**Hand-over after the customer visit**

The customer makes spraying equipment and sells it through farm dealers. He wants a six-rotor crop spraying drone (an agricultural hexacopter) for growers whose fields are too small, steep or wet for a tractor. He expects to sell 1,000 a year.

What he needs:

- It carries 30 L of mix, 30 kg, and sprays at least 3.5 L/min.
- It runs on the 14-cell packs that his dealers already charge: 51.8 V, 28 Ah, about 10 kg. The pack's case can be agreed with its supplier. Loaded hover is rated at 9.5 kW, for 0.12 h a charge.
- At full power it lifts at least 1.5 times its take-off weight.
- Two people can lift it: at most 45 kg with the battery in and the tank empty.
- With rotors turning it stays inside a 3.3 m square pad.
- On the road it rides whole in a pickup bed: 1.5 m long, 1.15 m between the wheel arches, 0.9 m under the cover. One person makes it ready without tools.
- The battery is changed, and the tank taken out for washing, by hand.
- Landings reach 2 g with a full tank, sometimes with one side touching first. It must also stand on a 15 degree slope.
- It lives in rain, sun, dust and drifting chemicals, and is rinsed with a hose every evening.
- It holds its height over the crop, senses obstacles ahead and sends a live picture. At dusk the pilot must see which end is the front.
- Dealers do the repairs and want few different spares.

The farmer should pay under 10,000 euros with one pack, which leaves about 5,000 euros for our factory cost. Processes and suppliers are open.

---

## Power sets the mass, not the lifting limit

At the brief's limit, 45 + 30 = 75 kg weighs 736 N. Six rotors must then give 1.5 × 736 / 6 = 184 N each at full power. I choose 190 N.

Hover power follows from T^1.5 / √(2ρA). A 900 mm propeller sweeps 0.636 m². With 60% overall efficiency assumed:

- At 75 kg (123 N a rotor) the six draw 10.9 kW, too much.
- At 64 kg (105 N) they draw 8.6 kW.

So 9.5 kW allows about 68 kg at take-off. I budget 35.3 kg dry. An 800 mm propeller would need 8.6 × 900/800 = 9.7 kW even at 64 kg, so it loses. Neighbouring rotors stand 1,014 mm apart, which leaves about 113 mm between tips.

| Rotor | Needed | Available |
|---|---|---|
| Hover, 110 N at 3,100 rpm | 4.1 N m | 4.5 N m rated |
| Full power, 190 N at 4,080 rpm | 7 N m | 7 N m peak |

The motor drives directly, without a reducer. It turns in two 6901 bearings, of which the lower takes the thrust.

## Two hubs with the load between them

A single central plate would put the tank underneath, to be lowered out between the legs. Instead, two rails at y = ±156 mm join a front and a rear hub, and the tank lifts out upward between them. The same hub, canopy and lower shell serve both ends, which halves those moulds and spares.

Each rail is a 40 × 40 × 2.5 mm aluminium box. With three rotors of one end at 190 N, and no relief from the masses between, a rail sees at most 182 N m at its keeper bolt. Its drilled section has about 3,700 mm³, so 49 MPa. The metal round the outer rail bolts decides the wall. At 2 mm, with 3,080 mm³, it might reach 160 MPa, over the 144 MPa that I allow; at 2.5 mm it is 160 × 3,080 / 3,700 = 133 MPa.

The deck on each hub is 5 mm thick. At 2.5 mm its front edge might yield, at 240 MPa, from 119 N a rotor, little above hover. At 190 N that would be 240 × 190 / 119 = 383 MPa. The deck bends between its posts, so twice the thickness leaves a quarter of the stress, 96 MPa. The rest up to 144 MPa is kept for the load that a stiffer deck takes over from the nylon floor. The thicker decks and rails add 1.3 kg.

## Getting 2.9 m into a pickup bed

Spread, the rotors sweep 2 × (1,014 + 450) = 2,928 mm. All six arms must fold.

- **Nose and tail arms** hang straight down. They reach 550 mm from a pin 588 mm up, so 38 mm remains above the ground.
- **Side arms** cannot do that: the front ones reach 700 mm. They swing 100 degrees along the rails instead.
- **Rear side roots** are 83 mm longer, so the rear arms lie outside the front ones.

The blades swing inboard on their pivots.

## A hinge that carries flight loads only when locked

The longest arm puts 190 N × 0.631 m = 120 N m on its hinge. On a side arm the pin is upright, so a latch opposite it would have no lever against upward bending. A threaded sleeve, M52 × 2, has one in every direction: it draws the arm's round head against the root. About five turns by hand free it. The pin, 14 mm off the arm's axis, guides the folding and carries the folded arm.

The arm tube is 40 × 1.5 mm. At the socket's mouth it sees 190 N × 0.542 m / 1,683 mm³ = 61 MPa; I allow 144 MPa for 6061-T6. Carbon tube would save about 0.7 kg over six arms, 1% of take-off mass. The cost aim decides for aluminium, up to 68 kg at take-off.

## One tank round the battery

Two separate tanks could empty unevenly: 15 kg at 155 mm is 23 N m of pitch. One tank with two lobes, joined by a low waist, levels itself and feeds both pumps from one sump. The battery drops into the bay between the lobes. It hangs on two keepers on the rails, not on the tank, and its ledges hold the tank down.

## Landing on one side first

At 75 kg and 2 g, two feet take 736 N each. A foot bears up to 190 mm beyond its leg, so the 25 × 1.5 mm skid sees 140 N m / 614 mm³ = 228 MPa. That is over my 144 MPa for 6061-T6 but under 290 MPa for 7075-T6, so only the skids get the dearer alloy.

The skids stand at y = ±327 mm. Even with all mass at the tank's crown, 702 mm up, it tips only at atan(327/702) = 25 degrees.

## Materials and processes at 1,000 a year

| Pieces | Material | Process and what it asks |
|---|---|---|
| Hubs, tees, leg sockets, spray holders and yokes | PA6-GF30 | Moulded: draft, even walls, cross holes drilled |
| Propeller blades | PA6-GF30 | Moulded in two hands, gated at the root |
| Locking sleeves | PA6-GF30 | Moulded, then bored and threaded |
| Canopies, lower shells | ASA | Moulded; weathers well |
| Arm roots, hinge ends | aluminium A380 | Die cast, pin bores reamed |
| Arm tubes, legs, crossbars, rails | aluminium 6061-T6 | Sawn, drilled in jigs |
| Skids | aluminium 7075-T6 | Sawn, drilled |
| Motor mounts | aluminium 6063-T6 | Extruded, slit milled open |
| Decks, keepers, blade straps | aluminium 6061-T6 | Laser cut, flat |
| Pump hanger, radar bracket | aluminium 5052-H32 | Laser cut, bent |
| Tank and handles | HDPE | Rotationally moulded; handles welded on, because the tank's mould has two halves |
| Arm clips | TPE | Moulded flat |

Motors, controllers, pumps, nozzles, sensors, battery and fasteners are bought.

## Current, signals and liquid

Hover takes 9,500 / 51.8 = 183 A, half to each hub through 25 mm² leads. These run in the left rail; the signal link runs in the right one. A board in each hub feeds three motor controllers. The controllers sit out on the arms, and their supply leads run inside the arm tubes.

Two 5 L/min pumps hang behind the tank and stay in the aircraft. From them, 8 mm hoses lead through the flow meter to tees, then 6 mm hoses run outside, under the side arms. Eight nozzles at 0.5 L/min give 4 L/min.

## Order of assembly and service

1. Hubs with boards, then the dressed rails, battery lugs and roots.
2. Legs, skids and the radar frame.
3. Complete arms, pinned to their roots; plug in their leads.
4. Decks and electronics, then pumps and hoses.
5. Lower shells, inner lids, canopies.
6. Tank, battery, and the propellers last.

To remove the tank, lift out the battery, release two self-closing couplings and the level sensor's plug, then lift by the handles.

## Check against the brief

| Target | Verdict |
|---|---|
| 30 L, 30 kg | About 32 L to the brim, estimated; to be tested |
| 3.5 L/min | To be tested: the nozzles are rated for 4 L/min at 2.1 bar, but the pressure left after hoses and flow meter isn't shown |
| 51.8 V, 9.5 kW | To be tested: 8.9 kW at the budgeted 65.3 kg. Aluminium and wiring may bring take-off to 70.3 kg, and then about 9.9 kW, a miss. It must then be cut to 68 kg: carbon arm tubes save up to 0.7 kg, but need inserts for their screws and insulation from the aluminium clamped on them; the other 1.6 kg has to be found elsewhere. The pack's case, with its plug and latches, is still to be agreed with its supplier |
| 0.12 h | To be tested; 9.5 kW × 0.12 h is 79% of the pack's 1.45 kWh |
| 1.5 times weight | To be tested, both the thrust and the deck that must carry it: 1,140 N is 1.55 times even at 75 kg |
| 45 kg dry | Met: 35.3 kg budgeted, 40.3 kg at worst; to be weighed |
| 3.3 m square | Met: 2,928 × 2,656 mm |
| Pickup bed | Met in size: about 1,292 × 993 × 768 mm with blades folded, in 1,500 × 1,150 × 900 mm; nose and tail arms still need a strap or clip for the road |
| Ready without tools | Not shown yet: sleeves, arms and blades work by hand, but whether a hand-tight nylon sleeve keeps its joint shut under 120 N m, also after creep, must be worked out and tested before the first flight |
| Battery and tank by hand | Met: the 10 kg pack has a handle and two paddles; the tank has two handles, two thumb latches and one plug |
| 2 g landing | To be tested: the skids see 228 of 290 MPa, but legs, moulded tees and sockets need a drop test |
| 15 degree slope | Met: 25 degrees |
| Rain, sun, dust, chemicals, rinsing | To be tested; the lamp covers have no seal, so their boards must be varnished, which isn't in the model yet |
| Height, obstacles, picture | Two radars and a camera fitted; to be tested |
| Front visible at dusk | Green lamps on the three front arms, red on the rear; to be tested |
| Few spares | Partly met: hubs and covers are common to both ends, but there are three arm roots, three arm tubes and two hands of blade; the dealers must be asked whether that is few enough |
| 5,000 euros | Not costed: pieces, moulds and one pack must be priced before release; aluminium tube, shared mouldings and bought drives serve it |

Weak spots, all still open:

- **Deck.** The 96 MPa at its front edge leave out what it takes over from the floor. The first hub must be proof-loaded to 190 N before flight.
- **Outer rail bolts.** The metal round them may reach 133 of the 144 MPa that I allow; to be tested with the hub.
- **Folding stops.** They are metal on metal, so nose and tail arms are lowered by hand. On the road only their weight keeps them there; each needs a strap or clip, which the model lacks.
- **Stopping.** There is no separate stop button. The radio disarms the rotors, and the battery's own switch cuts all drives. That switch lies amid the rotors, so the flight controller must also be set to land and stop them by itself when the radio link fails; to be tried without propellers before the first flight.

Not yet in the model that follows:

- A strap or clip for each folded nose and tail arm: needed before the first drive.
- Varnish on the lamp boards: needed before the first wet test.
- Mass over 68 kg: this can wait for the first weighing, but must be settled before series production.

design.py (build123d, millimetres) builds the pieces and their assembly, and ends with product, the parts list, where each made piece names the folder of its shop programs. Its other words: bodies: what moves as one, the first standing still; joins: how the copies of a body hold; joints: a tree, each at 0 in the pose drawn; stops: copies that meet at the end of a range; order: each copy with the way it comes from, and how far; show: about six seconds of the product at work; carries: the load of its use; yearly: how many are made in a year; spec: the ratings, loads, sizes and flows of such a product; drives: what moves each axis; tools: tool points with their payload; balances: it walks, flies, swims or balances; harnesses: wires and cables with their ends, holds and runs, cut to length. Part 1 of 4:

FILE: design.py
"""Folding six-rotor crop spraying drone, 30 L class. The nose points to -x, the aircraft's left is -y."""
import functools
import math

from build123d import *


X, Y, Z = Vector(1, 0, 0), Vector(0, 1, 0), Vector(0, 0, 1)
SIDES = (1, -1)
CUT = Mode.SUBTRACT
DRAFT = 1
SLOPE = math.tan(math.radians(DRAFT))
LEAD_IN = 0.5
CORNER_R, RIB_R = 1.2, 0.8  # inside corners of mouldings: between walls, at the roots of ribs
CORE_SLOPE, CAST_SLOPE = 0.01, 0.02  # in bores and on ribs: of mouldings, of die castings
CLEAR = {2.9: 3.4, 3: 3.4, 3.5: 4, 4: 4.5, 4.2: 4.8, 5: 5.5, 6: 6.2}
PILOT = {2.9: 2.3, 3.5: 2.8, 4.2: 3.3}

# Layout. Hubs, shells and tank lobes have their origin on the aircraft's axis, in the plane of the arms, with +x outward.
ARM_Z, ROTOR_RADIUS = 602, 1014
NOSE_FACE, SIDE_FACE, SIDE_HEADING, SIDE_REACH = (501, 0), (392, 225), 80, 663
PIVOT_OUT, REAR_EXTENSION = 32, 83
REACH = {"End": ROTOR_RADIUS - NOSE_FACE[0] - PIVOT_OUT, "Front": SIDE_REACH - PIVOT_OUT, "Rear": SIDE_REACH - PIVOT_OUT - REAR_EXTENSION}
FOLD = {"End": 90, "Front": 100, "Rear": 100}

# Rails
RAIL, RAIL_WALL, RAIL_R, RAIL_Y, RAIL_HALF, RAIL_MITRE = 40, 2.5, 1.5, 156, 312, 45
RAIL_BOLT_Y, RAIL_BOLT_X = 167, (254, 282, 311)
RAIL_SLOT, RAIL_SLOT_R, LEAD_GASKET_T = (44, 28), 7, 15  # the way of the battery leads into the left rail
BUSH_X, BUSH_T, BUSH_Y, BUSH_Z, LEAD_D, DATA_Y, DATA_D = 290, 6, 153, 8, 10, 159, 3  # their way out
KEEPER_T, KEEPER_HALF, KEEPER_BOLT_X, TANK_PLAY = 3, 54, 38, 1.5
CLIP_X, CLIP_W, CLIP_WALL, CLIP_SCREW_X, CLIP_SCREW_Z = 46, 24, 3, 18, 9
CLIP_JAW, CLIP_THROAT = 6, 35.6
CLIPS = {"Front": (97, 20, 4.2), "Rear": (59.5, 14, 3.5)}  # by the arm that it holds: reach, half height of the foot, screw

# Hub, deck and inner lid
FLOOR_T, DECK_T, RIB_T, GRID_T, GRID_H, GRID_PITCH = 3, 5, 2.2, 2, 6, 27
DECK_Z = RAIL / 2 + DECK_T
HUB_PLAN = [(248, 126), (237, 180), (274, 180), (361, 224), (417, 214), (424.5, 146), (496.5, 53)]
POST_D, POST_HOLE = 8, 19
POSTS = dict(a=(486, 36), b=(419, 35), c=(411, 136), d=(416, 172), e=(354, 209), f=(343, 148), g=(254, 122), h=(254, 54), j=(459.7, 96.5))
WALL_ENDS = dict(k=(489, 53), m=(290, 183))
HUB_WALLS = ["ab", "ak", "kj", "jc", "bc", "cd", "ef", "em", "gh"]
DECK_POSTS = "acdefg"
GRID_AT, GRID_CELLS = (335, 0), (6, 9)
DROP_HOLE, DROP_D, WEEP_D = (402.5, 54), 20, 3
LIMITER_D, LIMITER_FLANGE, LIMITER_PRESS = 9, (15, 1), 0.1
AERIAL_AT, AERIAL_D, AERIAL_L = (333, 134), 9, 34
WINDOW_AT, WINDOW = (326, 0), (52, 92)
LID_PLAN, LID_H, LID_WALL, LID_FLANGE, GASKET_T = [(262, 98), (365, 98), (417, 78)], 28, 1.6, 9, 2
LID_Z = DECK_Z + 0.7 * GASKET_T  # the foam is squeezed by 30 %
LID_SCREWS = [(257.5, 0)] + [(x, s * y) for x, y in ((275, 102.5), (358, 102.5), (421.5, 66)) for s in SIDES]
BOARD_AT, BOARD, BOARD_T, BOARD_Z = (321.5, 0), (112, 120), 1.6, -10
TERMINAL_X, SIDE_PLUG_X, OUTLET_Y, LINK_X = (-15, -45), 38, 22, -2
TERMINAL_PINS, TERMINAL_PITCH, TERMINAL_HOLE = 5, 2.54, 1.5
TERMINAL_W, TERMINAL_H, TERMINAL_THREAD, LUG_PALM_T = 13, 10, 8.5, 2.5
TERMINAL_PIN_W, TERMINAL_PIN_L, TERMINAL_TIP = 1.15, 2.5, 1  # the square pins' corners cut into the holes' plating
BOARD_HOLES = [(x, y) for x in (-40.5, 13.5) for y in (-40.5, 40.5)]

# Canopy and lower shell: the outline at the seam, the height of each of its corners, and the corners of the facets
SHELL_WALL, SHELL_BLEND, SEAM_Z, NOTCH_PLAY = 2.3, 1.6, -30, 0.6
NOTCH_SLOPE = math.tan(math.radians(3))  # the mould's halves shut on each other beside each slot
OUTLINE = dict(t=(243, 66), d=(243, 98), k=(243, 125), c=(228, 186), b=(272, 186), s=(361, 231.5), r=(424, 220.5), e=(429, 148), n=(502, 54))
EAVES = dict(t=87, d=90, k=65, c=39, b=41, s=30, r=30, e=33, n=33)
ROOF = dict(R=(399, 68, 86), N=(481, 43, 56), K=(405, 88, 58), L=(398, 118, 53), M=(262, 140, 50), H=(376, 150, 39), T=(397, 50, 81), U=(452, 34, 61))
ROOF_FACETS, ROOF_SPINE = "dkR kcM cbM kMK kKR RKN MLK MbL bHL bsH srH reH HeL enL LnN KLN tdRT RNUT".split(), "tTUNn"
SKIRT = dict.fromkeys("kcbsren", -34)
KEEL = dict(A=(266, 104, -66), B=(340, 130, -68), C=(400, 98, -66), D=(430, 52, -64), E=(314, 56, -130), F=(350, 60, -130), G=(384, 44, -126))
KEEL_FACETS, KEEL_SPINE = "kcA cbA bBA bsB srB reB eCB enC nDC ABE BFE BCF CGF CDG".split(), "kAEFGDn"
POD_X, POD_Z, POD, POD_WINDOW = 413, -92, (108, 46), (94, 32)
POD_BOSS, POD_SEAT = (366, 24), -106
SHELL_PORT, SHELL_PORT_D, SHELL_WEEPS = (290, 0, -98), 22, [(320, 48), (345, 48)]
CANOPY_SCREW_Z, CHEEK_VENTS, CHEEK_VENT_Z, CHEEK_VENT_D = -1, (13, 54), -25, 2

# Folding joint: x along the arm from the hinge, the arm folds toward -z
PIN_D, PIN_DROP, KNUCKLE_R = 6, 14, 7
CHEEK_Y, EAR_Y, STEP_Z, SILL_Z = (6.3, 10.8), (11.1, 15.3), -6.5, -19.5
ROOT_STEP, ARM_STEP = {"End": 7.5, "Front": 11.3, "Rear": 11.3}, 9.3
THREAD_D, THREAD_PITCH, THREAD_FROM, THREAD_TO, LAND_FROM, RING_BACK = 52, 2, -23, -7, -13.5, -30
HEAD_D, HEAD_L, HEAD_BORE, SOCKET_D, SOCKET_END = 49.6, 20, 44.2, 45.4, 89
HAUNCH_D, HAUNCH_L, SHOULDER_R = 36, 9, 0.6  # inside, a cone carries the wall across each step
SHANK_R, SHANK_WALL, SHANK_END, SHANK_BOSS_X, SHANK_BOSS_Y, SHANK_TAP = 10, 1.8, -110, (-54, -102), 23, 11
SLEEVE_D, SLEEVE_FROM, SLEEVE_TO, SLEEVE_TRAVEL = 57, -28.5, 30, 48
ORING_X, ORING_BORE, ORING_CORD = -25, 49, 2
RIVET_X, RIVET_D, RIVET_GRIP = 81.4, 4, 4.6
ANTENNA_X, ANTENNA_SCREW_X, ANTENNA_BOSS, ANTENNA_HOLE = -88, 17, 3, 10

TUBE_D, TUBE_WALL, TUBE_FROM, TUBE_PAST = 40, 1.5, 23, 50
LEG_D, SKID_D, BAR_D, DROP_TUBE_D, GEAR_WALL = 28, 25, 18, 24, 1.5

# Power unit: origin where the rotor's axis meets the arm's
MOUNT_L, MOUNT_TOP, MOUNT_W, MOUNT_WALL = 78, 26, 64, 2.5
MOUNT_SIDE, MOUNT_KEY_D = TUBE_D / 2 + MOUNT_WALL, 3.6  # close holes in its flat sides set the rotor's axis
LUG_Y, LUG_Z, SLIT, LUG_BOLT_Z, CLAMP_X, HOLDER_X = 7.5, -36, 3, -29.5, 30, 12
MOTOR_SCREWS = [(x, y) for x in (-22, 22) for y in (-27, 27)]
MOTOR_D, MOTOR_H, STATOR_D, STATOR_H, STATOR_Z, SLOTS, MAGNETS = 112, 42, 96, 20, 15.5, 36, 42
SHAFT_D, STUB_D, BEARING_D, BEARING_W, BEARING_Z = 12, 9, 24, 6, (4, 30)
ESC_X, ESC_W, ESC_SCREW_X, ESC_SKIRT, SADDLE_W, SADDLE_Y, SADDLE_T = (-180, -68), 48, -90, -6, 12, 25, 3
GLAND_X, GLAND, GLAND_SLOT_X, GLAND_SLOT = -114, (22, 15.6), -125, (58, 16)  # the slot lets the leads in ahead of the gland
LAMP_D, LAMP_FROM, LAMP_TO, LAMP_SCREW_X, LAMP_BOARD_D, LAMP_FLAT, LAMP_R = 45, -10, 19, -5, 39.6, 18.4, 0.5

# Propeller
PIVOT_R, CLAMP_W, CLAMP_T, PILLAR_L, STRAP_T, BLADE_SWING = 43, 26, 11, 51, 4, 92
EYE_D, BLADE_ROOT_T, WASHER_T, EYE_GROOVE = 34, 9, 1, (25.4, 3.4, 2.4)
PIVOT_D, PIVOT_L, DISC_D, DISC_T, DISC_FITTED = 12, 15, 25, 0.7, 1.2  # the disc spring is 1.6 high when free
PILLAR_TOP = CLAMP_T + BLADE_ROOT_T + 2 * WASHER_T + DISC_FITTED
CLAMP_SCREWS = [(x, y) for x in (-18, 18) for y in (-7, 7)]
BLADE_ROWS = [  # from the pivot, leading edge, trailing edge, rise, thickness, thickness of the edges, pitch angle
    (18, 17, -17, 0, 6, 6, 0), (27, 17.5, -18.5, 0, 5.9, 4.7, 4), (39, 19, -23, -0.2, 5.8, 3, 9.5), (60, 23, -33.5, -0.8, 5.3, 1.4, 16), (86, 26.8, -41.5, -1, 4.6, 1, 18),
    (114, 28.5, -42, -0.6, 4.5, 1, 16.5), (145, 29, -38.5, 0, 4.4, 1, 14), (180, 28.2, -34.2, 0.9, 4.1, 1, 11.8), (220, 26, -30, 2.2, 3.8, 1, 10), (260, 22.8, -26.4, 3.9, 3.4, 1, 8.6),
    (300, 19, -23, 6, 3, 1, 7.5), (335, 15.2, -20, 7.9, 2.65, 1, 6.7), (366, 11.4, -17.2, 9.9, 2.3, 1, 6.1), (390, 8, -14.9, 11.6, 2, 1, 5.7), (407, 5, -13, 13, 1.8, 1, 5.5)]

# Spray bar: heights from the arm's axis; the yoke's sizes from its fork
HOLDER_Z, HOLDER_END, FORK_Z, YOKE_NECK, YOKE_SPIGOT = -41.5, -84, -239, 14, 42
NOZZLE_X, YOKE_FOOT, YOKE_EYE_H, YOKE_W, YOKE_DEPTH, YOKE_WALL, YOKE_CROTCH, YOKE_LANDS = (-198, 85), -47, 24, 17, 22, 2.5, -12, (13, 11)
HOLDER_SCREW_Z, HOLDER_PAD_H, YOKE_SCREW_Z, SPLITTER_SCREW_Z = -72, 1.5, 28, 48

# Landing gear
LEG_X, SKID_Y, SKID_HALF, SPLAY, LEG_FROM, LEG_TO = 154, 327, 338, 17.7, 16, 568
FOOT_D, FOOT_L, FOOT_DEPTH = 43, 52, 40
SKID_Z, BAR_Z, TEE_WALL, TEE_PLAY, TEE_SLIT, LUG_HALF, LUG_SEAT = FOOT_D / 2, 249, 3, 0.1, 1.6, 9, 7
SLEEVE_PLAY, COLLAR_PLAY = 0.3, 0.5  # of the closed bores, which slide along stock tube
BAR_Y = SKID_Y - (BAR_Z - SKID_Z) * math.tan(math.radians(SPLAY))
BAR_HALF, SPINE_FROM, BAR_BOLT_Y, BAR_PEG_Y = 234, 12, 13, 218
SKID_TEE, CENTRE_TEE, SLANT_TEE, LEG_SOCKET = (42, 56), (42, 40), (44, 50), (44, 40)  # length of the sleeve, reach of the socket
SLANT_SCREWS, SLANT_GAP, SLANT_BOSS = [(-25, 14.5), (-16.5, -15)], 0.4, 8
BRACKET_T, BRACKET_W, BRACKET_REACH, BRACKET_H, RADAR_UP = 2, 60, 68, 62, 40

# Tank: one moulding of two lobes and an open waist, which lifts out by its handles
TANK_WALL, TANK_BOTTOM, TANK_SHOULDER, TANK_EAVE, TANK_TOP, TANK_MID, TANK_END = 3.2, -284, 23, 62, 100, 155, 232
TANK_FLANK = [(216, 20), (TANK_END, 34), (TANK_END, 108), (218, 122), (188, 122), (180, 129), (130, 129), (122, 124), (96, 124), (72, 100), (44, 100), (38, 96)]
FLUTE_Y, FLUTE_W, FLUTE_DEPTH, FLUTE_TOP = 87, 28, 6, -112
TANK_HEAD, TANK_CROWN = [(240, 116), (204, 160), (96, 160), (66, 132)], [(226, 70), (208, 92), (99.5, 92), (80, 73.8)]
RECESS_X, RECESS_Y, RECESS_Z, RECESS_SLOPE = 86, 62, 44, 35
BAY_X, BAY_Y, BAY_FLOOR, WAIST_CHAMFER, WAIST_BLEND = 60, 78, -205, 36, 6
FLANK_BLEND, CROWN_BLEND, HANDLE_BLEND, NECK_BLEND = 5, 6, 8, 5.5
HANDLE, HANDLE_EYE, HANDLE_W = [(-140, 60), (-108, 166), (52, 166), (63, 60)], [(-93, 88), (-76, 142), (30, 142), (37, 88)], 32
HANDLE_SEAT = 106
NECK_AT, NECK_TILT, NECK_D, NECK_H, NECK_BORE, NECK_PITCH = (TANK_MID, 108, 86), 30, 90, 44, 74, 3
NECK_SEAT, NECK_WALL, COLLAR_D, COLLAR_TOP, NECK_BASE_AT, NECK_BASE_D = 14, 4, 96, 23, (TANK_MID, 104, 50), 106
TANK_FOOT_X, TANK_FOOT_Y, TANK_FOOT, TANK_FOOT_H, FOOT_NOTCH = (118, 190), 105, (34, 24), 29, (8, 17)
SUMP_D, SUMP_DEPTH, BAY_DRAIN, BAY_DRAIN_D = 68, 6, (-40, 38), 16
DRAIN_X, OUTLET_D, OUTLET_H, OUTLET_BORE = 120, 40, 8, 24
CAP_WALL, CAP_SKIRT, CAP_SEAL_T, CAP_SEAT, VENT_D = 2.5, 19, 3, (86.7, 2), 3
AIR_HOLES, AIR_HOLE_D = [Vector(0, 3.5).rotate(Axis.Z, 120 * k) for k in range(3)], 2  # under the vent's umbrella
LEVEL_AT, LEVEL_SEAT, LEVEL_SCREW_X = (0, -65, -264), (70, 42), 20  # beside the sump
INSERT_D, INSERT_L, UNIT_FOOT = 8, 8, 3

# Pumps and flow meter hang from the rails behind the tank
HANGER_X, HANGER_T, HANGER_BOLT_X, HANGER_ARM_Y = 240, 3, (204, 225), (114, 135)
PUMP_Y, PUMP_Z, PUMP_HOLES = 46, -239, [(y, z) for y in (-31, 31) for z in (52, 96)]
METER_Z, METER_HOLES = -99, [(-26, 19), (26, 19)]

# The battery's socket, guides and latches
SOCKET_Y, SOCKET, SOCKET_SCREW_X, SOCKET_LEADS = 113, (50, 22), 31, (7, 6)
GUIDE_X, GUIDE_Y, GUIDE_D, GUIDE_PLAY, LATCH_Y, LATCH_SLOT, BATTERY_BOTTOM = 44.5, 110, 9, 0.4, 122.5, (13, 5), -200


# ---------------------------------------------------------------- features that many pieces share
def peg(at, along, d, length, d_end=None):
    plane = Plane(Vector(at), z_dir=along)
    return Solid.make_cone(d / 2, d_end / 2, length, plane) if d_end else Solid.make_cylinder(d / 2, length, plane)


def rod(at, along, d, length, d_end=None, mode=Mode.ADD):
    """A round boss or, with d_end, a cone; at is a point or a list of points."""
    add([peg(spot, along, d, length, d_end) for spot in (at if isinstance(at, list) else [at])], mode=mode)


def bore(at, along, d, depth, d_end=None):
    rod(at, along, d, depth, d_end, CUT)


def pilot(at, along, screw, depth):
    """A cored hole for a thread-forming screw."""
    bore(at, along, PILOT[screw] + depth * CORE_SLOPE, depth, PILOT[screw] - depth * CORE_SLOPE)


def drill(holes):
    if holes:
        add([peg(*hole) for hole in holes], mode=CUT)


def level(spots, z):
    return [(x, y, z) for x, y in spots]


def block(xs, ys, zs, mode=Mode.ADD):
    lows, highs = zip(*(sorted(span) for span in (xs, ys, zs)))
    add(Solid.make_box(*(b - a for a, b in zip(lows, highs)), Plane(lows)), mode=mode)


def profile(points, plane=Plane.XY, radius=0):
    if sum(a[0] * b[1] - a[1] * b[0] for a, b in zip(points, points[1:] + points[:1])) < 0:
        points = points[::-1]
    with BuildSketch(plane) as sketch:
        Polygon(*points, align=None)
        if radius:
            fillet(sketch.vertices(), radius)
    return sketch.sketch


def turned(points, axis=Axis.Z, mode=Mode.ADD):
    """Revolves (diameter, position) points about z or x."""
    outline = profile([(d / 2, s) for d, s in points], Plane.XZ) if axis == Axis.Z else profile([(s, d / 2) for d, s in points], Plane.XZ.rotated((45, 0, 0)))
    revolve(outline, axis, mode=mode)


def both_sides(half):
    return half + [(x, -y) for x, y in reversed(half)]


def inset(points, by):
    """The corners of a clockwise outline with each side moved inward."""
    corners, moved = [Vector(p) for p in points], []
    for a, b, c in zip(corners[-1:] + corners, corners, corners[1:] + corners[:1]):
        m, n = (b - a).normalized().cross(Z), (c - b).normalized().cross(Z)
        moved.append(tuple(b + (m + n) * (by / (1 + m.dot(n))))[:2])
    return moved


def rib(a, b, z, height, thickness=RIB_T):
    run, root = Vector(b) - Vector(a), thickness / 2 + height * CORE_SLOPE
    plane = Plane((*a, z), x_dir=Z.cross(run), z_dir=run)
    return Solid.extrude(profile([(-root, 0), (root, 0), (thickness / 2, height), (-thickness / 2, height)], plane).face(), run)


def inside_corners(part):
    """The edges along which two faces meet in a hollow corner."""
    normals, hollow = {}, ShapeList()
    for face in part.faces():
        for edge in face.edges():
            normal = face.normal_at(edge @ 0.5)
            if normals.setdefault(edge, normal).cross(normal).dot(edge % 0.5) > 0.25:
                hollow.append(edge)
    return hollow


def upright(edges):
    return [edge for edge in edges if abs((edge % 0.5).Z) > 0.9]


def tube(d, wall, start, end, holes=()):
    """A length of tube along x."""
    with BuildPart() as piece:
        with BuildSketch(Plane.YZ.offset(start)):
            Circle(d / 2)
            Circle(d / 2 - wall, mode=CUT)
        extrude(amount=end - start)
        drill(holes)
    return piece.part


def across(x, d, size, way=Y):
    """A hole through both walls of a tube that lies along x."""
    return (X * x + way * (d / 2), -way, size, d + 2)


# ---------------------------------------------------------------- canopy and lower shell
def blended(solid):
    """The faceted solid with a round along each crease, which takes SHELL_BLEND off both its facets."""
    faces, creases, corners = [], {}, {}
    for facet in solid.faces():
        normal, rim, inner = facet.normal_at(), facet.outer_wire().order_edges(), {}
        for before, edge in zip(rim[-1:] + rim, rim):
            m, n = normal.cross(before % 0), normal.cross(edge % 0)
            inner[edge @ 0] = edge @ 0 + (m + n) * (SHELL_BLEND / (1 + m.dot(n)))
            creases.setdefault(edge, []).append((normal, inner))
        faces.append(Face(Wire.make_polygon(inner.values())))
    for edge, ((m, left), (n, right)) in creases.items():
        start, run = edge @ 0, edge @ 1 - edge @ 0
        a, b = (inner[start] - (inner[start] - start).project_to_line(run) for inner in (left, right))
        sag = (a + b - 2 * start) / (2 + (m + n).length)
        strip = Face.extrude(Edge.make_three_point_arc(a - run, start + sag - run, b - run), 3 * run)
        for end, inward in ((start, run), (edge @ 1, -run)):
            strip = strip.split(Plane(left[end], z_dir=inward - inward.project_to_line(right[end] - left[end])))
            corners.setdefault(end, []).append((strip.edges().sort_by(Axis(end, inward))[0], sag))
        faces.append(strip)
    for corner, arcs in corners.items():
        tip = Vertex(corner + sum((sag for _, sag in arcs), Vector()) * (2 / len(arcs)))
        faces += [Shell.make_loft([Wire([arc]), tip], ruled=True).face() for arc, _ in arcs]
    return Solid(Shell(faces)).fix()


def faceted(eaves, peaks, facets, spine, wall=0, past_seam=False):
    """A solid of flat facets on the seam's outline, alike left and right; with a wall, the room inside it."""
    plan, keys, corner = both_sides([OUTLINE[key] for key in eaves]), list(eaves), {}
    up = math.copysign(1, eaves["n"] - SEAM_Z)
    for i, key in enumerate(keys):
        for name, z in ((key, eaves[key]), (key + "0", SEAM_Z - up * 30 * bool(wall or past_seam))):
            corner[name] = (*inset(plan, up * (z - SEAM_Z) * SLOPE)[i], z)
    spot = {(name, s): Vector(x, s * y, z) for name, (x, y, z) in (corner | peaks).items() for s in SIDES}
    half = [*facets, *([a + "0", b + "0", b, a] for a, b in zip(keys, keys[1:]))]
    line = [spine[0] + "0", *spine, "n0"]
    loops = [[(name, s) for name in loop][::s] for loop in half for s in SIDES] + [[(a, -1), (a, 1), (b, 1), (b, -1)] for a, b in zip(line, line[1:])]
    triangles = [(loop[0], b, c) if loop[1][1] > 0 else (loop[-1], a, b) for loop in loops for a, b, c in zip(loop, loop[1:], loop[2:])]
    if wall:
        inward = {t: (spot[t[1]] - spot[t[0]]).cross(spot[t[2]] - spot[t[0]]).normalized() * up for t in triangles}
        for name in corner | peaks:
            normals, shift = [n for t, n in inward.items() if (name, 1) in t], Vector()
            free = [(Vector(corner[name]) - Vector(corner[name + "0"])).normalized()] if name in eaves else [X, Y, Z] if name in peaks else []
            if name in corner:
                shift = Vector(inset(plan, wall)[keys.index(name[0])]) - Vector(OUTLINE[name[0]])
            for way in free * 8:
                shift += way * (sum((wall - n.dot(shift)) * n.dot(way) for n in normals) / (sum(n.dot(way) ** 2 for n in normals) + 0.3))
            for s in SIDES:
                spot[name, s] += Vector(shift.X, s * shift.Y, shift.Z)
    faces = [Face(Wire.make_polygon([spot[name] for name in t])) for t in triangles]
    faces.append(Face(Wire.make_polygon([spot[key + "0", s] for s in SIDES for key in keys[::s]])))
    return Solid(Shell(faces)).fix().clean()


ROOT_SEATS = [Location((*NOSE_FACE, 0)), *(Location((SIDE_FACE[0], s * SIDE_FACE[1], 0), (0, 0, s * SIDE_HEADING)) for s in SIDES)]
CHEEK_NORMAL = Z.cross(Vector(OUTLINE["n"]) - Vector(OUTLINE["e"])).normalized()


def canopy_screws():
    """Where each side screw bears on the canopy, and the way out."""
    post = Vector(*POSTS["j"], CANOPY_SCREW_Z)
    seat = post + CHEEK_NORMAL * ((Vector(OUTLINE["e"]) - post).dot(CHEEK_NORMAL) - (CANOPY_SCREW_Z - SEAM_Z - 3) * SLOPE)
    return [(Vector(seat.X, s * seat.Y, seat.Z), Vector(CHEEK_NORMAL.X, s * CHEEK_NORMAL.Y)) for s in SIDES]


def canopy_holes():
    along = (Vector(OUTLINE["n"]) - Vector(OUTLINE["e"])).normalized()
    spots = [Vector(*OUTLINE["e"], CHEEK_VENT_Z) + along * step for step in CHEEK_VENTS]
    vents = [(Vector(at.X, s * at.Y, at.Z), -Vector(CHEEK_NORMAL.X, s * CHEEK_NORMAL.Y), CHEEK_VENT_D, 5) for at in spots for s in SIDES]
    return [(at, -way, CLEAR[2.9], 5) for at, way in canopy_screws()] + vents


def canopy_notches():
    """The slots by which the canopy drops over the three roots and the two rails."""
    half, low = RAIL / 2 + NOTCH_PLAY, SEAM_Z - 15
    flare = (half - low) * NOTCH_SLOPE
    arch = [(-half - flare, low), (half + flare, low), (half, half), (-half, half)]
    with BuildPart() as notches:
        for seat in ROOT_SEATS:
            extrude(profile(arch, Plane(seat * Plane.YZ.offset(-4).location), SHANK_R), 16)
        for s in SIDES:
            extrude(profile(arch, Plane((216, s * RAIL_Y, 0), x_dir=Y, z_dir=X), RAIL_R), 32)
    return notches.part


def make_canopy(drilled=True):
    with BuildPart() as canopy:
        add(blended(faceted(EAVES, ROOF, ROOF_FACETS, ROOF_SPINE, past_seam=True)))
        split(bisect_by=Plane.XY.offset(SEAM_Z))
        add(blended(faceted(EAVES, ROOF, ROOF_FACETS, ROOF_SPINE, SHELL_WALL)), mode=CUT)
        add(canopy_notches(), mode=CUT)
        if drilled:
            drill(canopy_holes())
    return canopy.part


def keel(wall=0):
    return faceted(SKIRT, KEEL, KEEL_FACETS, KEEL_SPINE, wall)


def pod(wall=0):
    """The camera's pod; with a wall, the room inside it."""
    with BuildPart() as body:
        with BuildSketch(Plane.YZ.offset(POD_X - 55)) as section:
            half, top, bottom = POD[0] / 2 - wall, POD_Z + 40, POD_Z - POD[1] / 2 + wall
            Polygon((-half, bottom), (half, bottom), (half + 2, top), (-half - 2, top), align=None)
            fillet(section.vertices().group_by(Axis.Y)[0], POD[1] / 2 - wall)
        extrude(amount=60)
        split(bisect_by=Plane((POD_X - wall, 0, POD_Z), z_dir=(1, 0, -SLOPE)), keep=Keep.BOTTOM)
        if wall:
            fillet(body.faces().sort_by(Axis.X)[-1].edges().sort_by(Axis.Z)[:-1], CORNER_R)
    return body.part


SHELL_SCREWS = [(x, s * y) for x, y in (POSTS["c"], (281, 121.5)) for s in SIDES]
PORT_NORMAL = Vector(KEEL["E"][2] - KEEL["A"][2], 0, KEEL["A"][0] - KEEL["E"][0]).normalized()


def shell_holes():
    """The cable port, and drains at the lowest place."""
    return [(Vector(SHELL_PORT), -PORT_NORMAL, SHELL_PORT_D, 12), *((Vector(*spot, KEEL["E"][2]), Z, WEEP_D, 5) for spot in both_sides(SHELL_WEEPS))]


def make_lower_shell(drilled=True):
    under = -RAIL / 2 - FLOOR_T
    with BuildPart() as fittings:  # screw wells and camera bosses
        for x, y in SHELL_SCREWS:
            rod((x, y, under), -Z, 13, 60, 17)
        for s in SIDES:
            rod((POD_BOSS[0], s * POD_BOSS[1], POD_SEAT), -Z, 5.8, 30, 6.4)
        add(keel(SHELL_WALL / 2), mode=Mode.INTERSECT)
    with BuildPart() as shell:
        add(keel())
        add(pod())
        fillet(shell.edges(Select.NEW), CORNER_R)
        add([blended(keel(SHELL_WALL)), pod(SHELL_WALL)], mode=CUT)
        add(fittings.part)
        fillet(shell.edges(Select.NEW), CORNER_R)
        for seat in ROOT_SEATS:  # tongues close the canopy's slots under the roots
            with BuildSketch(Plane(seat * Pos(0, 0, SEAM_Z))):
                Rectangle(1.8, RAIL * (1 + 2 * NOTCH_SLOPE) + NOTCH_PLAY)
            extrude(amount=-RAIL / 2 - SEAM_Z - NOTCH_PLAY, taper=DRAFT)
        for x, y in SHELL_SCREWS:
            bore((x, y, under - SHELL_WALL), -Z, 9.4, 60, 13.4)
            bore((x, y, under), -Z, CLEAR[4.2], SHELL_WALL)
        for s in SIDES:
            pilot((POD_BOSS[0], s * POD_BOSS[1], POD_SEAT), -Z, 2.9, 19)
        with BuildSketch(Plane((POD_X - 4, 0, POD_Z), x_dir=Y, z_dir=X)):
            SlotOverall(*POD_WINDOW)
        extrude(amount=16, mode=CUT)
        if drilled:
            drill(shell_holes())
    return shell.part


# ---------------------------------------------------------------- frame
def posts(keys):
    return [(POSTS[key][0], s * POSTS[key][1]) for key in keys for s in SIDES]


ROOT_SCREWS = [tuple((seat * Pos(PIVOT_OUT + x, s * SHANK_BOSS_Y)).position)[:2] for seat in ROOT_SEATS for x in SHANK_BOSS_X for s in SIDES]
RAIL_BOLTS = [(x, s * RAIL_BOLT_Y) for x in RAIL_BOLT_X[::2] for s in SIDES]
FLOOR_BOLTS = both_sides([(RAIL_BOLT_X[1], RAIL_BOLT_Y)])  # these keep the rails on the hub while its deck is off
DROP_HOLES = both_sides([DROP_HOLE])
BOARD_SCREWS = [(BOARD_AT[0] + x, y) for x, y in BOARD_HOLES]
TERMINALS = [(BOARD_AT[0] + x, 0, BOARD_Z + BOARD_T + TERMINAL_H) for x in TERMINAL_X]  # their top faces


def hub_holes():
    return [(at - way * SHELL_WALL, -way, PILOT[2.9], 8) for at, way in canopy_screws()]


def hub_grid():
    """The ends of the low ribs, which run between the walls."""
    xs, ys = ([middle + (k - cells / 2) * GRID_PITCH for k in range(cells + 1)] for middle, cells in zip(GRID_AT, GRID_CELLS))
    b, c = Vector(POSTS["b"]), Vector(POSTS["c"])
    wall = lambda y: b.X + (c.X - b.X) * max(abs(y) - b.Y, 0) / (c.Y - b.Y)
    return [((xs[0], y), (wall(y), y)) for y in ys] + [((x, ys[0]), (x, ys[-1])) for x in xs[1:-1]] + [both_sides([(xs[-1] - GRID_T, GRID_PITCH / 2)])]


def make_hub(drilled=True):
    """A ribbed tray; with its deck it makes a closed box round the roots and the rails' ends"""
    floor = -RAIL / 2
    nodes = {key: both_sides([spot]) for key, spot in (POSTS | WALL_ENDS).items()}
    with BuildSketch(Plane.XY.offset(floor - FLOOR_T)) as plan:
        add(profile(both_sides(HUB_PLAN), radius=4))
        with Locations(*posts("j")):
            Circle((POST_D + 1) / 2 + RIB_R / 2)
    with BuildPart() as hub:
        add([rib(a, b, floor, RAIL) for a, b in [nodes["h"], *(pair for m, n in HUB_WALLS for pair in zip(nodes[m], nodes[n]))]])
        forks = [(x + 3, y + math.copysign(3, POSTS["j"][1] - y)) for x, y in (POSTS["b"], POSTS["c"])]
        fillet([hub.edges().sort_by_distance(spot)[0] for spot in both_sides(forks)], FLOOR_T / 2)
        rod(level([spot for key in "bhkm" for spot in nodes[key]], floor), Z, 4.8, RAIL, 3.8)
        rod(level(posts(DECK_POSTS + "j"), floor), Z, POST_D + 1, RAIL, POST_D)
        rod(level(SHELL_SCREWS[2:], floor), Z, POST_D + 0.4, POST_HOLE - 1, POST_D)
        rod(level(BOARD_SCREWS, floor), Z, 7, BOARD_Z - floor, 6.6)
        add([rib(a, b, floor, GRID_H, GRID_T) for a, b in hub_grid()])
        extrude(profile(inset(both_sides(HUB_PLAN), -POST_D), Plane.XY.offset(floor)), -FLOOR_T)
        fillet(upright(inside_corners(hub.part)), CORNER_R)
        fillet(inside_corners(hub.part).filter_by_position(Axis.Z, floor - 1, floor + 1), RIB_R)
        extrude(plan.sketch, 2 * RAIL, mode=Mode.INTERSECT)
        bore(level(BOARD_SCREWS, BOARD_Z), -Z, PILOT[2.9], 10)
        pilot(level(posts(DECK_POSTS), -floor), -Z, 4.2, POST_HOLE)
        pilot(level(posts("j"), -floor), -Z, 4.2, POST_HOLE - 1)
        pilot(level(SHELL_SCREWS + posts("j"), floor - FLOOR_T), Z, 4.2, POST_HOLE)
        bore(level(posts(DECK_POSTS.replace("c", "")), floor - FLOOR_T), Z, 5.4, RAIL - POST_HOLE + 1, 4.6)
        cells = [Vector(GRID_AT) + cell.position for cell in GridLocations(GRID_PITCH, GRID_PITCH, *GRID_CELLS)]
        weeps = [(at.X, at.Y) for at in cells if (at.X, at.Y) not in DROP_HOLES]  # each cell drains into the lower shell
        for spots, d in ((ROOT_SCREWS + RAIL_BOLTS + FLOOR_BOLTS, LIMITER_D - LIMITER_PRESS), (DROP_HOLES, DROP_D), (both_sides([AERIAL_AT]), AERIAL_D + 0.1), (weeps, WEEP_D)):
            bore(level(spots, floor - FLOOR_T), Z, d, FLOOR_T)
        if drilled:
            drill(hub_holes())
    return hub.part


def make_deck():
    with BuildPart() as deck:
        with BuildSketch():
            add(profile(both_sides(HUB_PLAN), radius=4))
            with Locations(WINDOW_AT):
                RectangleRounded(*WINDOW, 8, mode=CUT)
            for spots, d in ((ROOT_SCREWS + RAIL_BOLTS, CLEAR[5]), (FLOOR_BOLTS, 10.5), (posts(DECK_POSTS), CLEAR[4.2]), (LID_SCREWS, 2.4), (DROP_HOLES, DROP_D)):
                with Locations(*spots):
                    Circle(d / 2, mode=CUT)
        extrude(amount=DECK_T)
    return deck.part


def lid_flange(inner):
    with BuildSketch() as flange:
        add(profile(inset(both_sides(LID_PLAN), -LID_FLANGE), radius=8))
        if inner:
            add(profile(inset(both_sides(LID_PLAN), inner), radius=8 - inner), mode=CUT)
        with Locations(*LID_SCREWS):
            Circle(CLEAR[2.9] / 2, mode=CUT)
    return flange.sketch


def make_lid():
    """Keeps rain and spray off the electronics; under it the deck stays open for cables and air"""
    plan, lean = both_sides(LID_PLAN), 2
    with BuildPart() as lid:
        for wall, mode in ((0, Mode.ADD), (LID_WALL, CUT)):
            loft([profile(inset(plan, wall), radius=8 - wall), profile(inset(plan, wall + lean), Plane.XY.offset(LID_H - wall), 8 - wall - lean)], mode=mode)
            if not wall:
                fillet(lid.edges().group_by(Axis.Z)[-1], CORNER_R + LID_WALL)
                extrude(lid_flange(0), 2)
        fillet(inside_corners(lid.part), CORNER_R)
    return lid.part


def make_lid_gasket():
    """Closed-cell silicone foam"""
    with BuildPart() as gasket:
        extrude(lid_flange(LID_WALL), GASKET_T)
    return gasket.part


HOSE_TEE = (216, RAIL_Y + RAIL / 2 + 8, -54)


SPACER_D = 8  # a tube, bonded in round each bolt, keeps the rail from being crushed
AFT = {"Left": -1, "Right": 1}  # the way of the tail along each rail's own x


def spacers(side):
    return [(x, RAIL_BOLT_Y - RAIL_Y) for x in [s * x for x in (*RAIL_BOLT_X, KEEPER_BOLT_X) for s in SIDES] + [AFT[side] * x for x in HANGER_BOLT_X]]


def rail_holes(side):
    bolts = [(Vector(*spot, RAIL / 2), -Z, d, depth) for d, depth in ((CLEAR[5], RAIL + 3), (SPACER_D + 0.2, 6)) for spot in spacers(side)]
    spots = [(s * LEG_X, t * CLIP_SCREW_Z) for s in SIDES for t in SIDES] + [(CLIP_X - CLIP_SCREW_X, 0), (CLIP_X + CLIP_SCREW_X, 0), (HOSE_TEE[0], -CLIP_SCREW_Z)]
    return bolts + [(Vector(AFT[side] * x, RAIL / 2, z), -Y, PILOT[4.2], 5) for x, z in spots]


def rail(side):
    """Its outer face is +y. The mitred ends let the cables out toward the boards."""
    slant = RAIL / 2 * math.tan(math.radians(RAIL_MITRE))
    with BuildPart() as piece:
        extrude(profile([(-RAIL_HALF + slant, -RAIL / 2), (RAIL_HALF - slant, -RAIL / 2), (RAIL_HALF + slant, RAIL / 2), (-RAIL_HALF - slant, RAIL / 2)]), RAIL / 2, both=True)
        fillet(piece.edges().filter_by(Axis.X), RAIL_R)
        Box(3 * RAIL_HALF, RAIL - 2 * RAIL_WALL, RAIL - 2 * RAIL_WALL, mode=CUT)
        if side == "Left":
            with BuildSketch(Plane.XZ):
                RectangleRounded(*RAIL_SLOT, RAIL_SLOT_R)
            extrude(amount=RAIL, mode=CUT)
        drill(rail_holes(side))
    return piece.part


def make_left_rail():
    return rail("Left")


def make_right_rail():
    return rail("Right")


def make_lead_gasket():
    """Closed-cell foam between the battery's socket and the rail: it seals the slot and keeps the leads off its edge"""
    with BuildPart() as gasket:
        with BuildSketch():
            RectangleRounded(SOCKET[0] + 2, RAIL - 1, 3)
            RectangleRounded(RAIL_SLOT[0] - 5, RAIL_SLOT[1] - 4, 5, mode=CUT)
        extrude(amount=LEAD_GASKET_T)
    return gasket.part


def make_lead_bush():
    """Slit to go round the battery leads; pressed into the rail's end, it grips them apart and clear of the mitre"""
    size = RAIL - 2 * RAIL_WALL + 0.6
    with BuildPart() as bush:
        with BuildSketch():
            RectangleRounded(size, size, 1)
            for y, z, d in ((BUSH_Y, BUSH_Z, LEAD_D), (BUSH_Y, -BUSH_Z, LEAD_D), (DATA_Y, 0, DATA_D)):
                with Locations((y - RAIL_Y, z)):
                    Circle(d / 2, mode=CUT)
                    Rectangle(RAIL, 0.8, align=(Align.MIN if y > RAIL_Y else Align.MAX, Align.CENTER), mode=CUT)
        extrude(amount=BUSH_T)
    return bush.part


def make_tank_keeper():
    """Lies on the rail and guides the tank between its lobes. The battery hangs on the two keepers; its socket slides into the left one's fork."""
    (x, y), edge = TANK_FLANK[-3], RAIL_Y + RAIL / 2
    corner = Vector(x - TANK_PLAY / 2, y + TANK_PLAY)
    half = [(corner.X, corner.Y), (corner.X + 8, corner.Y + 8), (corner.X + 8, corner.Y + 16), (KEEPER_HALF, edge - RAIL + 4), (KEEPER_HALF, edge)]
    with BuildPart() as keeper:
        with BuildSketch():
            add(profile(half + [(-x, y) for x, y in reversed(half)], radius=4))
            with Locations((0, SOCKET_Y - SOCKET[1] / 2)):
                RectangleRounded(SOCKET[0] + 0.6, 2 * SOCKET[1] + 0.6, 2, mode=CUT)
            with Locations(*[(s * GUIDE_X, LATCH_Y) for s in SIDES]):
                RectangleRounded(*LATCH_SLOT, 0.8, mode=CUT)
            for x, y, d in ((SOCKET_SCREW_X, SOCKET_Y, CLEAR[4]), (GUIDE_X, GUIDE_Y, GUIDE_D + GUIDE_PLAY), (KEEPER_BOLT_X, RAIL_BOLT_Y, CLEAR[5])):
                with Locations((x, y), (-x, y)):
                    Circle(d / 2, mode=CUT)
        extrude(amount=KEEPER_T)
    return keeper.part


HANGER_AT = Plane((HANGER_X, 0, 0), x_dir=Z, z_dir=-X).location
HANGER_BEND, CLINCH_D, EDGE_BREAK = -RAIL / 2 - 2 * HANGER_T, 5.4, 0.3
HANGER_NUTS = [(PUMP_Z + z, s * PUMP_Y + y) for s in SIDES for y, z in PUMP_HOLES] + [(METER_Z + z, y) for y, z in METER_HOLES]


def hanger_plate():
    (inner, outer), low, top = HANGER_ARM_Y, PUMP_Z + 43, METER_Z + 27
    with BuildSketch() as plate:
        add(profile(both_sides([(top, inner - 17), (HANGER_BEND - 14, inner), (HANGER_BEND, inner), (HANGER_BEND, outer), (top - 6, outer), (low + 46, PUMP_Y + 39), (low, PUMP_Y + 39)])))
        fillet([corner for corner in plate.vertices() if corner.X < HANGER_BEND], 6)
        with Locations(*both_sides([(low + 31, PUMP_Y)])):
            RectangleRounded(34, 44, 5, mode=CUT)
        with Locations(*HANGER_NUTS):
            Circle(CLINCH_D / 2, mode=CUT)
        for s in SIDES:
            add(profile([(top - 18, s * 38), (top - 18, s * 100), (top - 58, s * 74), (top - 58, s * 38)], radius=5), mode=CUT)
    return plate.sketch


def hanger_tabs():
    """x runs forward from the plate's back."""
    (inner, outer), start, end, edge = HANGER_ARM_Y, 2 * HANGER_T, HANGER_X - HANGER_BOLT_X[0] + 8, RAIL_BOLT_Y + 8
    with BuildSketch() as tabs:
        for s in SIDES:
            add(profile([(x, s * y) for x, y in ((start, inner), (start + 15, inner + 15), (end, inner + 15), (end, edge), (start + 2, edge), (start + 2, outer + 4), (start, outer))]))
        fillet(tabs.vertices().group_by(Axis.X)[-1], 4)
        with Locations(*both_sides([(HANGER_X - x, RAIL_BOLT_Y) for x in HANGER_BOLT_X])):
            Circle(CLEAR[5] / 2, mode=CUT)
    return tabs.sketch


def make_pump_hanger():
    """Drawn lying, x up and z forward: a plate for the pumps and the flow meter, with a tab under each rail"""
    t, (inner, outer) = HANGER_T, HANGER_ARM_Y
    with BuildPart() as hanger:
        extrude(hanger_plate(), t)
        extrude(Plane((-RAIL / 2, 0, 0), x_dir=Z, z_dir=-X) * hanger_tabs(), t)
        for s in SIDES:
            revolve(profile([(s * inner, 0), (s * outer, 0), (s * outer, t), (s * inner, t)], Plane.YZ.offset(HANGER_BEND)), Axis((HANGER_BEND, 0, 2 * t), -Y), 90)
    return hanger.part


def clip_holes(kind):
    return [(Vector(0, 0, s * CLIP_SCREW_X), X, CLEAR[CLIPS[kind][2]], 6) for s in SIDES]


def arm_clip(kind, drilled=True):
    """Stands out from its foot along x; its jaws, of an elastomer of 72 Shore D, spring over the folded front arm's tube."""
    jaw, wall, (reach, foot, _) = TUBE_D / 2 + 0.1, CLIP_WALL, CLIPS[kind]
    with BuildPart() as clip:
        with BuildSketch():
            add(profile(both_sides([(1, foot - 1), (reach - 8, 21)])))
            with Locations((reach, 0)):
                Circle(jaw + CLIP_JAW)
            add(profile(both_sides([(reach + 6, 24.6), (reach + 19, 27)])))
            with Locations((reach, 0)):
                Circle(jaw, mode=CUT)
            add(profile(both_sides([(reach, CLIP_THROAT / 2), (reach + 10, CLIP_THROAT / 2), (reach + 30, 29)])), mode=CUT)
            add(profile(both_sides([(2, foot - 5), (reach - 21, 16), (reach - 26, 6)]), radius=1), mode=CUT)
        extrude(amount=CLIP_W / 2, both=True, taper=0.6)
        extrude(profile(both_sides([(0, foot), (wall + 0.1, foot)])), CLIP_SCREW_X + 6, both=True, taper=0.6)
        if drilled:
            drill(clip_holes(kind))
    return clip.part


def make_arm_clip():
    """On the rail."""
    return arm_clip("Front")


def make_rear_arm_clip():
    """On the rear arm's motor mount"""
    return arm_clip("Rear")


# ---------------------------------------------------------------- folding joint
CORES_MEET, ROOT_ROLL = RING_BACK + 4, {"End": 0, "Front": 90, "Rear": 90}
HINGE, GATE_PAD = Axis((0, 0, -PIN_DROP), Y), (9, SHANK_BOSS_Y + 5.4)


def shank_section(x, wall=0):
    half = RAIL / 2 - wall
    with BuildSketch(Plane.YZ.offset(x)) as section:
        Polygon((half + 0.3, 0), (half - 0.1, half), (0.1 - half, half), (-half - 0.3, 0), (0.1 - half, -half), (half - 0.1, -half), align=None)
        fillet([v for v in section.vertices() if abs(v.Y) > 1], SHANK_R - wall)
    return section.sketch


def extension(kind):
    return REAR_EXTENSION * (kind == "Rear")


def shank_room(kind):
    end = SHANK_END - extension(kind)
    with BuildPart() as room:
        loft([shank_section(end, SHANK_WALL), shank_section(CORES_MEET, SHANK_WALL + (CORES_MEET - end) * CAST_SLOPE * (0.65 if extension(kind) else 1))])
    return room.part


def shank_bosses(kind):
    return [Vector(x - extension(kind), s * SHANK_BOSS_Y) for x in SHANK_BOSS_X for s in SIDES]


def shank(kind):
    """The square part of a root, which is screwed between floor and deck"""
    with BuildPart() as part:
        extrude(shank_section(SHANK_END - extension(kind)), RING_BACK + 1 - SHANK_END + extension(kind))
        for boss in shank_bosses(kind):
            for way in (Z, -Z):
                with BuildSketch(Plane(boss - Y * math.copysign(7, boss.Y), x_dir=Y, z_dir=way)):
                    Rectangle(8, 3.6)
                extrude(amount=RAIL / 2 - 1, taper=1.2)
                rod(boss, way, 10.4, RAIL / 2, 9.6)
                bore(boss, way, 2.7, RAIL / 2, 4.1)  # cored for the tap drill
        x = shank_bosses(kind)[0].X
        block((x - GATE_PAD[0] / 2, x + GATE_PAD[0] / 2), (SHANK_BOSS_Y + 2, GATE_PAD[1]), (-2.8, 2.8))  # the gate is cut off on this pad
    return part.part


def knuckles(span, back, way):
    """Two plates round the hinge pin, which run back into the bore as ribs."""
    grow = abs(back) * CAST_SLOPE
    with BuildPart() as plates:
        with BuildSketch(Plane.XZ):
            add(profile([(back, -PIN_DROP - KNUCKLE_R - grow), (0, -PIN_DROP - KNUCKLE_R), (0, KNUCKLE_R - PIN_DROP), (back, KNUCKLE_R - PIN_DROP + grow)]))
            with Locations((0, -PIN_DROP)):
                Circle(KNUCKLE_R)
        extrude(amount=HEAD_D / 2, both=True)
        tip = KNUCKLE_R * CAST_SLOPE
        with BuildSketch():
            for s in SIDES:
                add(profile([(back, s * (span[0] - grow)), (way * 8, s * (span[0] + tip)), (way * 8, s * (span[1] - tip)), (back, s * (span[1] + grow))]))
        extrude(amount=-HEAD_D, mode=Mode.INTERSECT)
        rod((back, 0, 0), X * way, HEAD_D - 1, abs(back) + 8, HEAD_D - 2.4, Mode.INTERSECT)
    return plates.part


def root_holes(kind):
    """Plain holes, then the tapped ones."""
    roll, sides = ROOT_ROLL[kind], SIDES * (kind == "Rear")
    plain = [(Vector(0, EAR_Y[1] + 0.1, -PIN_DROP), -Y, PIN_D, 2 * EAR_Y[1] + 4)]
    plain += [(Vector(ANTENNA_X, s * (RAIL / 2 + ANTENNA_BOSS)), -Y * s, ANTENNA_HOLE, 12) for s in sides]  # the one underneath drains the root
    taps = [((boss + Z * (s * RAIL / 2)).rotate(Axis.X, roll), (Z * -s).rotate(Axis.X, roll), 5, SHANK_TAP) for boss in shank_bosses(kind) for s in SIDES]
    return plain, taps + [(Vector(ANTENNA_X + t * ANTENNA_SCREW_X, s * (RAIL / 2 + ANTENNA_BOSS)), -Y * s, 3, 8) for s in sides for t in SIDES]

def root(kind, drilled=True):
    """Beyond the thread lies a plain land, on which the folded arm's head rests."""
    step, roll = ROOT_STEP[kind], Rot(ROOT_ROLL[kind], 0, 0)
    with BuildPart() as piece:
        groove = [(THREAD_D, ORING_X - 1.4), (ORING_BORE + 1, ORING_X - 1.3), (ORING_BORE, ORING_X - 0.8), (ORING_BORE, ORING_X + 0.8), (ORING_BORE + 1, ORING_X + 1.3), (THREAD_D, ORING_X + 1.4)]
        turned([(0, RING_BACK), (RAIL - 1, RING_BACK), (THREAD_D, RING_BACK + 0.9), *groove, (THREAD_D, LAND_FROM), (HEAD_D, LAND_FROM), (HEAD_D - 0.6, 0), (HEAD_BORE, 0),
                (HEAD_BORE - 1.2, CORES_MEET + HAUNCH_L), (HAUNCH_D, CORES_MEET), (0, CORES_MEET)], Axis.X)
        if kind == "End":  # a sill backs the lip on which the arm hangs
            extrude(profile([(CORES_MEET, SILL_Z + 0.8), (-step, SILL_Z), (-step, SILL_Z - 2.8), (CORES_MEET, SILL_Z - 2.2)], Plane.XZ), CHEEK_Y[1] - 0.4, both=True)
        extrude(profile([(-step, -THREAD_D), (-step, STEP_Z), (1, STEP_Z + 0.4), (1, -THREAD_D)], Plane.XZ), THREAD_D, both=True, mode=CUT)
        add(peg(X * ARM_STEP, X, HEAD_D - 0.4, HEAD_L - ARM_STEP, HEAD_D).rotate(HINGE, FOLD[kind]), mode=CUT)
        add(knuckles(EAR_Y, CORES_MEET, 1))
        add(roll * shank(kind))
        for s in SIDES * (kind == "Rear"):
            top = Vector(ANTENNA_X, s * (RAIL / 2 + ANTENNA_BOSS))
            rod([top + X * (t * ANTENNA_SCREW_X) for t in SIDES], -Y * s, 6.6, ANTENNA_BOSS + 0.5, 7)
            rod(top, -Y * s, 17.6, ANTENNA_BOSS + 0.5, 18)
            bore(top, -Y * s, ANTENNA_HOLE - 0.6, ANTENNA_BOSS + 0.8, ANTENNA_HOLE - 1.4)
        add(roll * shank_room(kind), mode=CUT)
        if drilled:
            for holes in root_holes(kind):
                drill(holes)
    return piece.part


def make_end_root():
    return root("End")


def make_front_root():
    return root("Front")


def make_rear_root():
    return root("Rear")


GATE_FLAT = HEAD_D / 2 - 0.6


def hinge_end_holes():
    return [(Vector(0, CHEEK_Y[1] + 0.1, -PIN_DROP), -Y, PIN_D + 0.05, 2 * CHEEK_Y[1] + 4), across(RIVET_X, SOCKET_D, RIVET_D + 0.1, Z)]


def make_hinge_end(machined=True):
    """The tube is bonded in its socket, of which the inner half is bored."""
    seat = [(TUBE_D + 0.1, SOCKET_END - 31), (TUBE_D + 0.1, TUBE_FROM)] if machined else [(TUBE_D - 1.3, TUBE_FROM)]
    waists = [point for x in (36, 58) for point in ((SOCKET_D, x), (SOCKET_D - 1.2, x + 1), (SOCKET_D - 1.2, x + 15), (SOCKET_D, x + 16))]
    with BuildPart() as piece:
        turned([(HEAD_BORE, 0), (HEAD_D - 0.8, 0), (HEAD_D, HEAD_L), (SOCKET_D, HEAD_L), *waists, (SOCKET_D, SOCKET_END - 0.4), (SOCKET_D - 0.8, SOCKET_END), (TUBE_D + 1.8, SOCKET_END),
                (TUBE_D + 1.3, SOCKET_END - 1), *seat, (HAUNCH_D + 0.6, TUBE_FROM), (HAUNCH_D, HEAD_L - 1), (HEAD_BORE - 0.8, HEAD_L - 1 - HAUNCH_L)], Axis.X)
        fillet(piece.edges().filter_by(GeomType.CIRCLE).filter_by_position(Axis.X, HEAD_L - 0.1, HEAD_L + 0.1).sort_by(SortBy.RADIUS)[0], SHOULDER_R)
        extrude(profile([(ARM_STEP, -THREAD_D), (ARM_STEP, STEP_Z), (-1, STEP_Z + 0.4), (-1, -THREAD_D)], Plane.XZ), THREAD_D, both=True, mode=CUT)
        add(knuckles(CHEEK_Y, HEAD_L - 1, -1))
        extrude(profile([(-9, GATE_FLAT - 9 * CAST_SLOPE), (0, GATE_FLAT), (9, GATE_FLAT - 9 * CAST_SLOPE), (0, HEAD_D)], Plane.YZ), HEAD_L, mode=CUT)  # the sleeve clears the gate's scar
        if machined:
            drill(hinge_end_holes())
    return piece.part


def make_sleeve(machined=True):
    """Screws onto the root and draws the hinge end's head against it."""
    seat = HEAD_D + 0.3
    inside = [(seat, HEAD_L), (seat, THREAD_TO), (THREAD_D, THREAD_TO), (THREAD_D, THREAD_FROM)] if machined else [(seat - 1.2, HEAD_L), (seat - 0.3, THREAD_FROM + 1)]
    with BuildPart() as sleeve:
        turned([(THREAD_D + 1.6, SLEEVE_FROM), (SLEEVE_D + 2, SLEEVE_FROM), (SLEEVE_D + 1.8, SLEEVE_FROM + 4), (SLEEVE_D + 0.6, SLEEVE_FROM + 5), (SLEEVE_D - 1, HEAD_L + 2), (SOCKET_D + 6, SLEEVE_TO),
                (SOCKET_D + 1.4, SLEEVE_TO), (SOCKET_D + 1, HEAD_L), *inside, (THREAD_D + 0.3, THREAD_FROM - 0.1), (THREAD_D + 0.4, SLEEVE_FROM + 1.5)], Axis.X)
        with BuildSketch(Plane.YZ.offset(SLEEVE_FROM)):  # grip lugs round the mouth
            with PolarLocations(SLEEVE_D / 2 + 0.6, 12):
                Circle(2)
        extrude(amount=3)
    return sleeve.part


PIN_HEAD, PIN_GROOVE, PIN_PLAY = (8, 1.2), (4, 0.75), 0.03
PIN_GRIP = 2 * EAR_Y[1] + 0.3
PIN_L = PIN_GRIP + 2.1


def make_hinge_pin():
    d = PIN_D - PIN_PLAY
    with BuildPart() as pin:
        turned([(0, -PIN_HEAD[1]), (PIN_HEAD[0], -PIN_HEAD[1]), (PIN_HEAD[0], 0), (d, 0), (d, PIN_GRIP), (PIN_GROOVE[0], PIN_GRIP), (PIN_GROOVE[0], PIN_GRIP + PIN_GROOVE[1]),
                (d, PIN_GRIP + PIN_GROOVE[1]), (d, PIN_L - 0.5), (d - 1, PIN_L), (0, PIN_L)])
    return pin.part


def arm_tube_holes(kind):
    """All are drilled in one jig, so that the rotor's axis stands true to the hinge."""
    reach = REACH[kind]
    return [across(RIVET_X, TUBE_D, RIVET_D + 0.1, Z if kind == "End" else Y), across(reach + TUBE_PAST + LAMP_SCREW_X, TUBE_D, PILOT[2.9]),
            *(across(reach + x, TUBE_D, PILOT[3.5]) for x in (ESC_SCREW_X, -CLIP_SCREW_X, CLIP_SCREW_X))]


def arm_tube(kind):
    with BuildPart() as piece:
        add(tube(TUBE_D, TUBE_WALL, TUBE_FROM, REACH[kind] + TUBE_PAST, arm_tube_holes(kind)))
        with BuildSketch(Plane((REACH[kind] + GLAND_SLOT_X, 0, 0))):
            SlotOverall(*GLAND_SLOT)
        extrude(amount=TUBE_D, mode=CUT)
    return piece.part


def make_end_arm_tube():
    return arm_tube("End")


def make_front_arm_tube():
    return arm_tube("Front")


def make_rear_arm_tube():
    return arm_tube("Rear")


# ---------------------------------------------------------------- motor mount, lamp and propeller
def mount_section(bridge=0):
    """The extruded section; it leaves the die with a bridge across the slit."""
    with BuildSketch() as section:
        Circle(TUBE_D / 2 + MOUNT_WALL)
        with Locations((0, MOUNT_TOP - 2)):
            RectangleRounded(MOUNT_W, 4, 1)
        for s in SIDES:
            add(profile([(s * y, z) for y, z in ((TUBE_D / 2, -9), (MOUNT_SIDE, -9), (MOUNT_SIDE, MOUNT_TOP - 3), (TUBE_D / 2, MOUNT_TOP - 3))]))
        add(profile([(-LUG_Y, 0), (-LUG_Y, LUG_Z - bridge), (LUG_Y, LUG_Z - bridge), (LUG_Y, 0)]))
        add(profile([(-11, 0), (11, 0), (11, MOUNT_TOP - 3), (-11, MOUNT_TOP - 3)]))
        Circle(TUBE_D / 2 + 0.05, mode=CUT)
        add(profile([(-SLIT / 2, 0), (-SLIT / 2, LUG_Z - bridge / 4), (SLIT / 2, LUG_Z - bridge / 4), (SLIT / 2, 0)]), mode=CUT)
    return section.sketch


def mount_holes():
    """Plain holes, then the tapped ones."""
    plain = [(Vector(x, y, MOUNT_TOP), -Z, CLEAR[4], 7) for x, y in MOTOR_SCREWS]
    plain += [(Vector(s * x, LUG_Y, LUG_BOLT_Z), -Y, CLEAR[4], depth) for x, depth in ((CLAMP_X, LUG_Y + 0.5), (HOLDER_X, 2 * LUG_Y + 3)) for s in SIDES]
    plain += [(Vector(t * CLIP_SCREW_X, s * MOUNT_SIDE), -Y * s, MOUNT_KEY_D, 6) for s in SIDES for t in SIDES]
    return plain, [(Vector(s * CLAMP_X, -LUG_Y, LUG_BOLT_Z), Y, 4, LUG_Y + 0.5) for s in SIDES]


def make_motor_mount():
    with BuildPart() as mount:
        extrude(Plane.YZ * mount_section(), MOUNT_L / 2, both=True)
        for holes in mount_holes():
            drill(holes)
    return mount.part


def lamp_holes():
    return [across(LAMP_SCREW_X, LAMP_D, CLEAR[2.9])]


def make_lamp_cover(drilled=True):
    """Origin at the tube's end; its shoulder keeps the lamp board there."""
    seat = TUBE_D + 0.2
    with BuildSketch() as room:
        add(profile([(x, d / 2) for d, x in ((0, LAMP_FROM), (TUBE_D + 0.5, LAMP_FROM), (seat, BOARD_T), (LAMP_D - 8, BOARD_T), (LAMP_D - 9, LAMP_TO - 6), (LAMP_D - 13.4, LAMP_TO - 3), (0, LAMP_TO - 2))]))
        fillet(room.vertices().sort_by(Axis.X)[-3:-1], CORNER_R)
        with Locations((BOARD_T, seat / 2 - LAMP_R)):  # a round relief behind the board's edge
            Circle(LAMP_R)
    with BuildPart() as cover:
        turned([(0, 2), (LAMP_D - 3.7, 2), (LAMP_D - 5, LAMP_TO - 5), (LAMP_D - 12, LAMP_TO - 1), (0, LAMP_TO)], Axis.X)
        with BuildSketch(Plane.YZ.offset(2)):  # guard ribs
            with PolarLocations(LAMP_D / 2 - 3.3, 8, 22.5):
                Rectangle(5, 2.4)
        extrude(amount=LAMP_TO - 5, taper=DRAFT)
        fillet(inside_corners(cover.part), LAMP_R)
        turned([(0, LAMP_FROM), (LAMP_D, LAMP_FROM), (LAMP_D - 0.4, 2), (LAMP_D - 5.2, 6), (0, 6)], Axis.X)
        revolve(room.sketch.rotate(Axis.X, 45), Axis.X, mode=CUT)
        block((0.2, BOARD_T + 2 * LAMP_R), (-8, 8), (LAMP_FLAT + 0.2, TUBE_D / 2 + 0.4))  # key for the board's flat
        if drilled:
            drill(lamp_holes())
    return cover.part


def make_lamp_board():
    with BuildPart() as board:
        rod((0, 0, 0), Z, LAMP_BOARD_D, BOARD_T)
        block((-10, 10), (LAMP_FLAT, LAMP_BOARD_D), (0, BOARD_T), CUT)
    return board.part
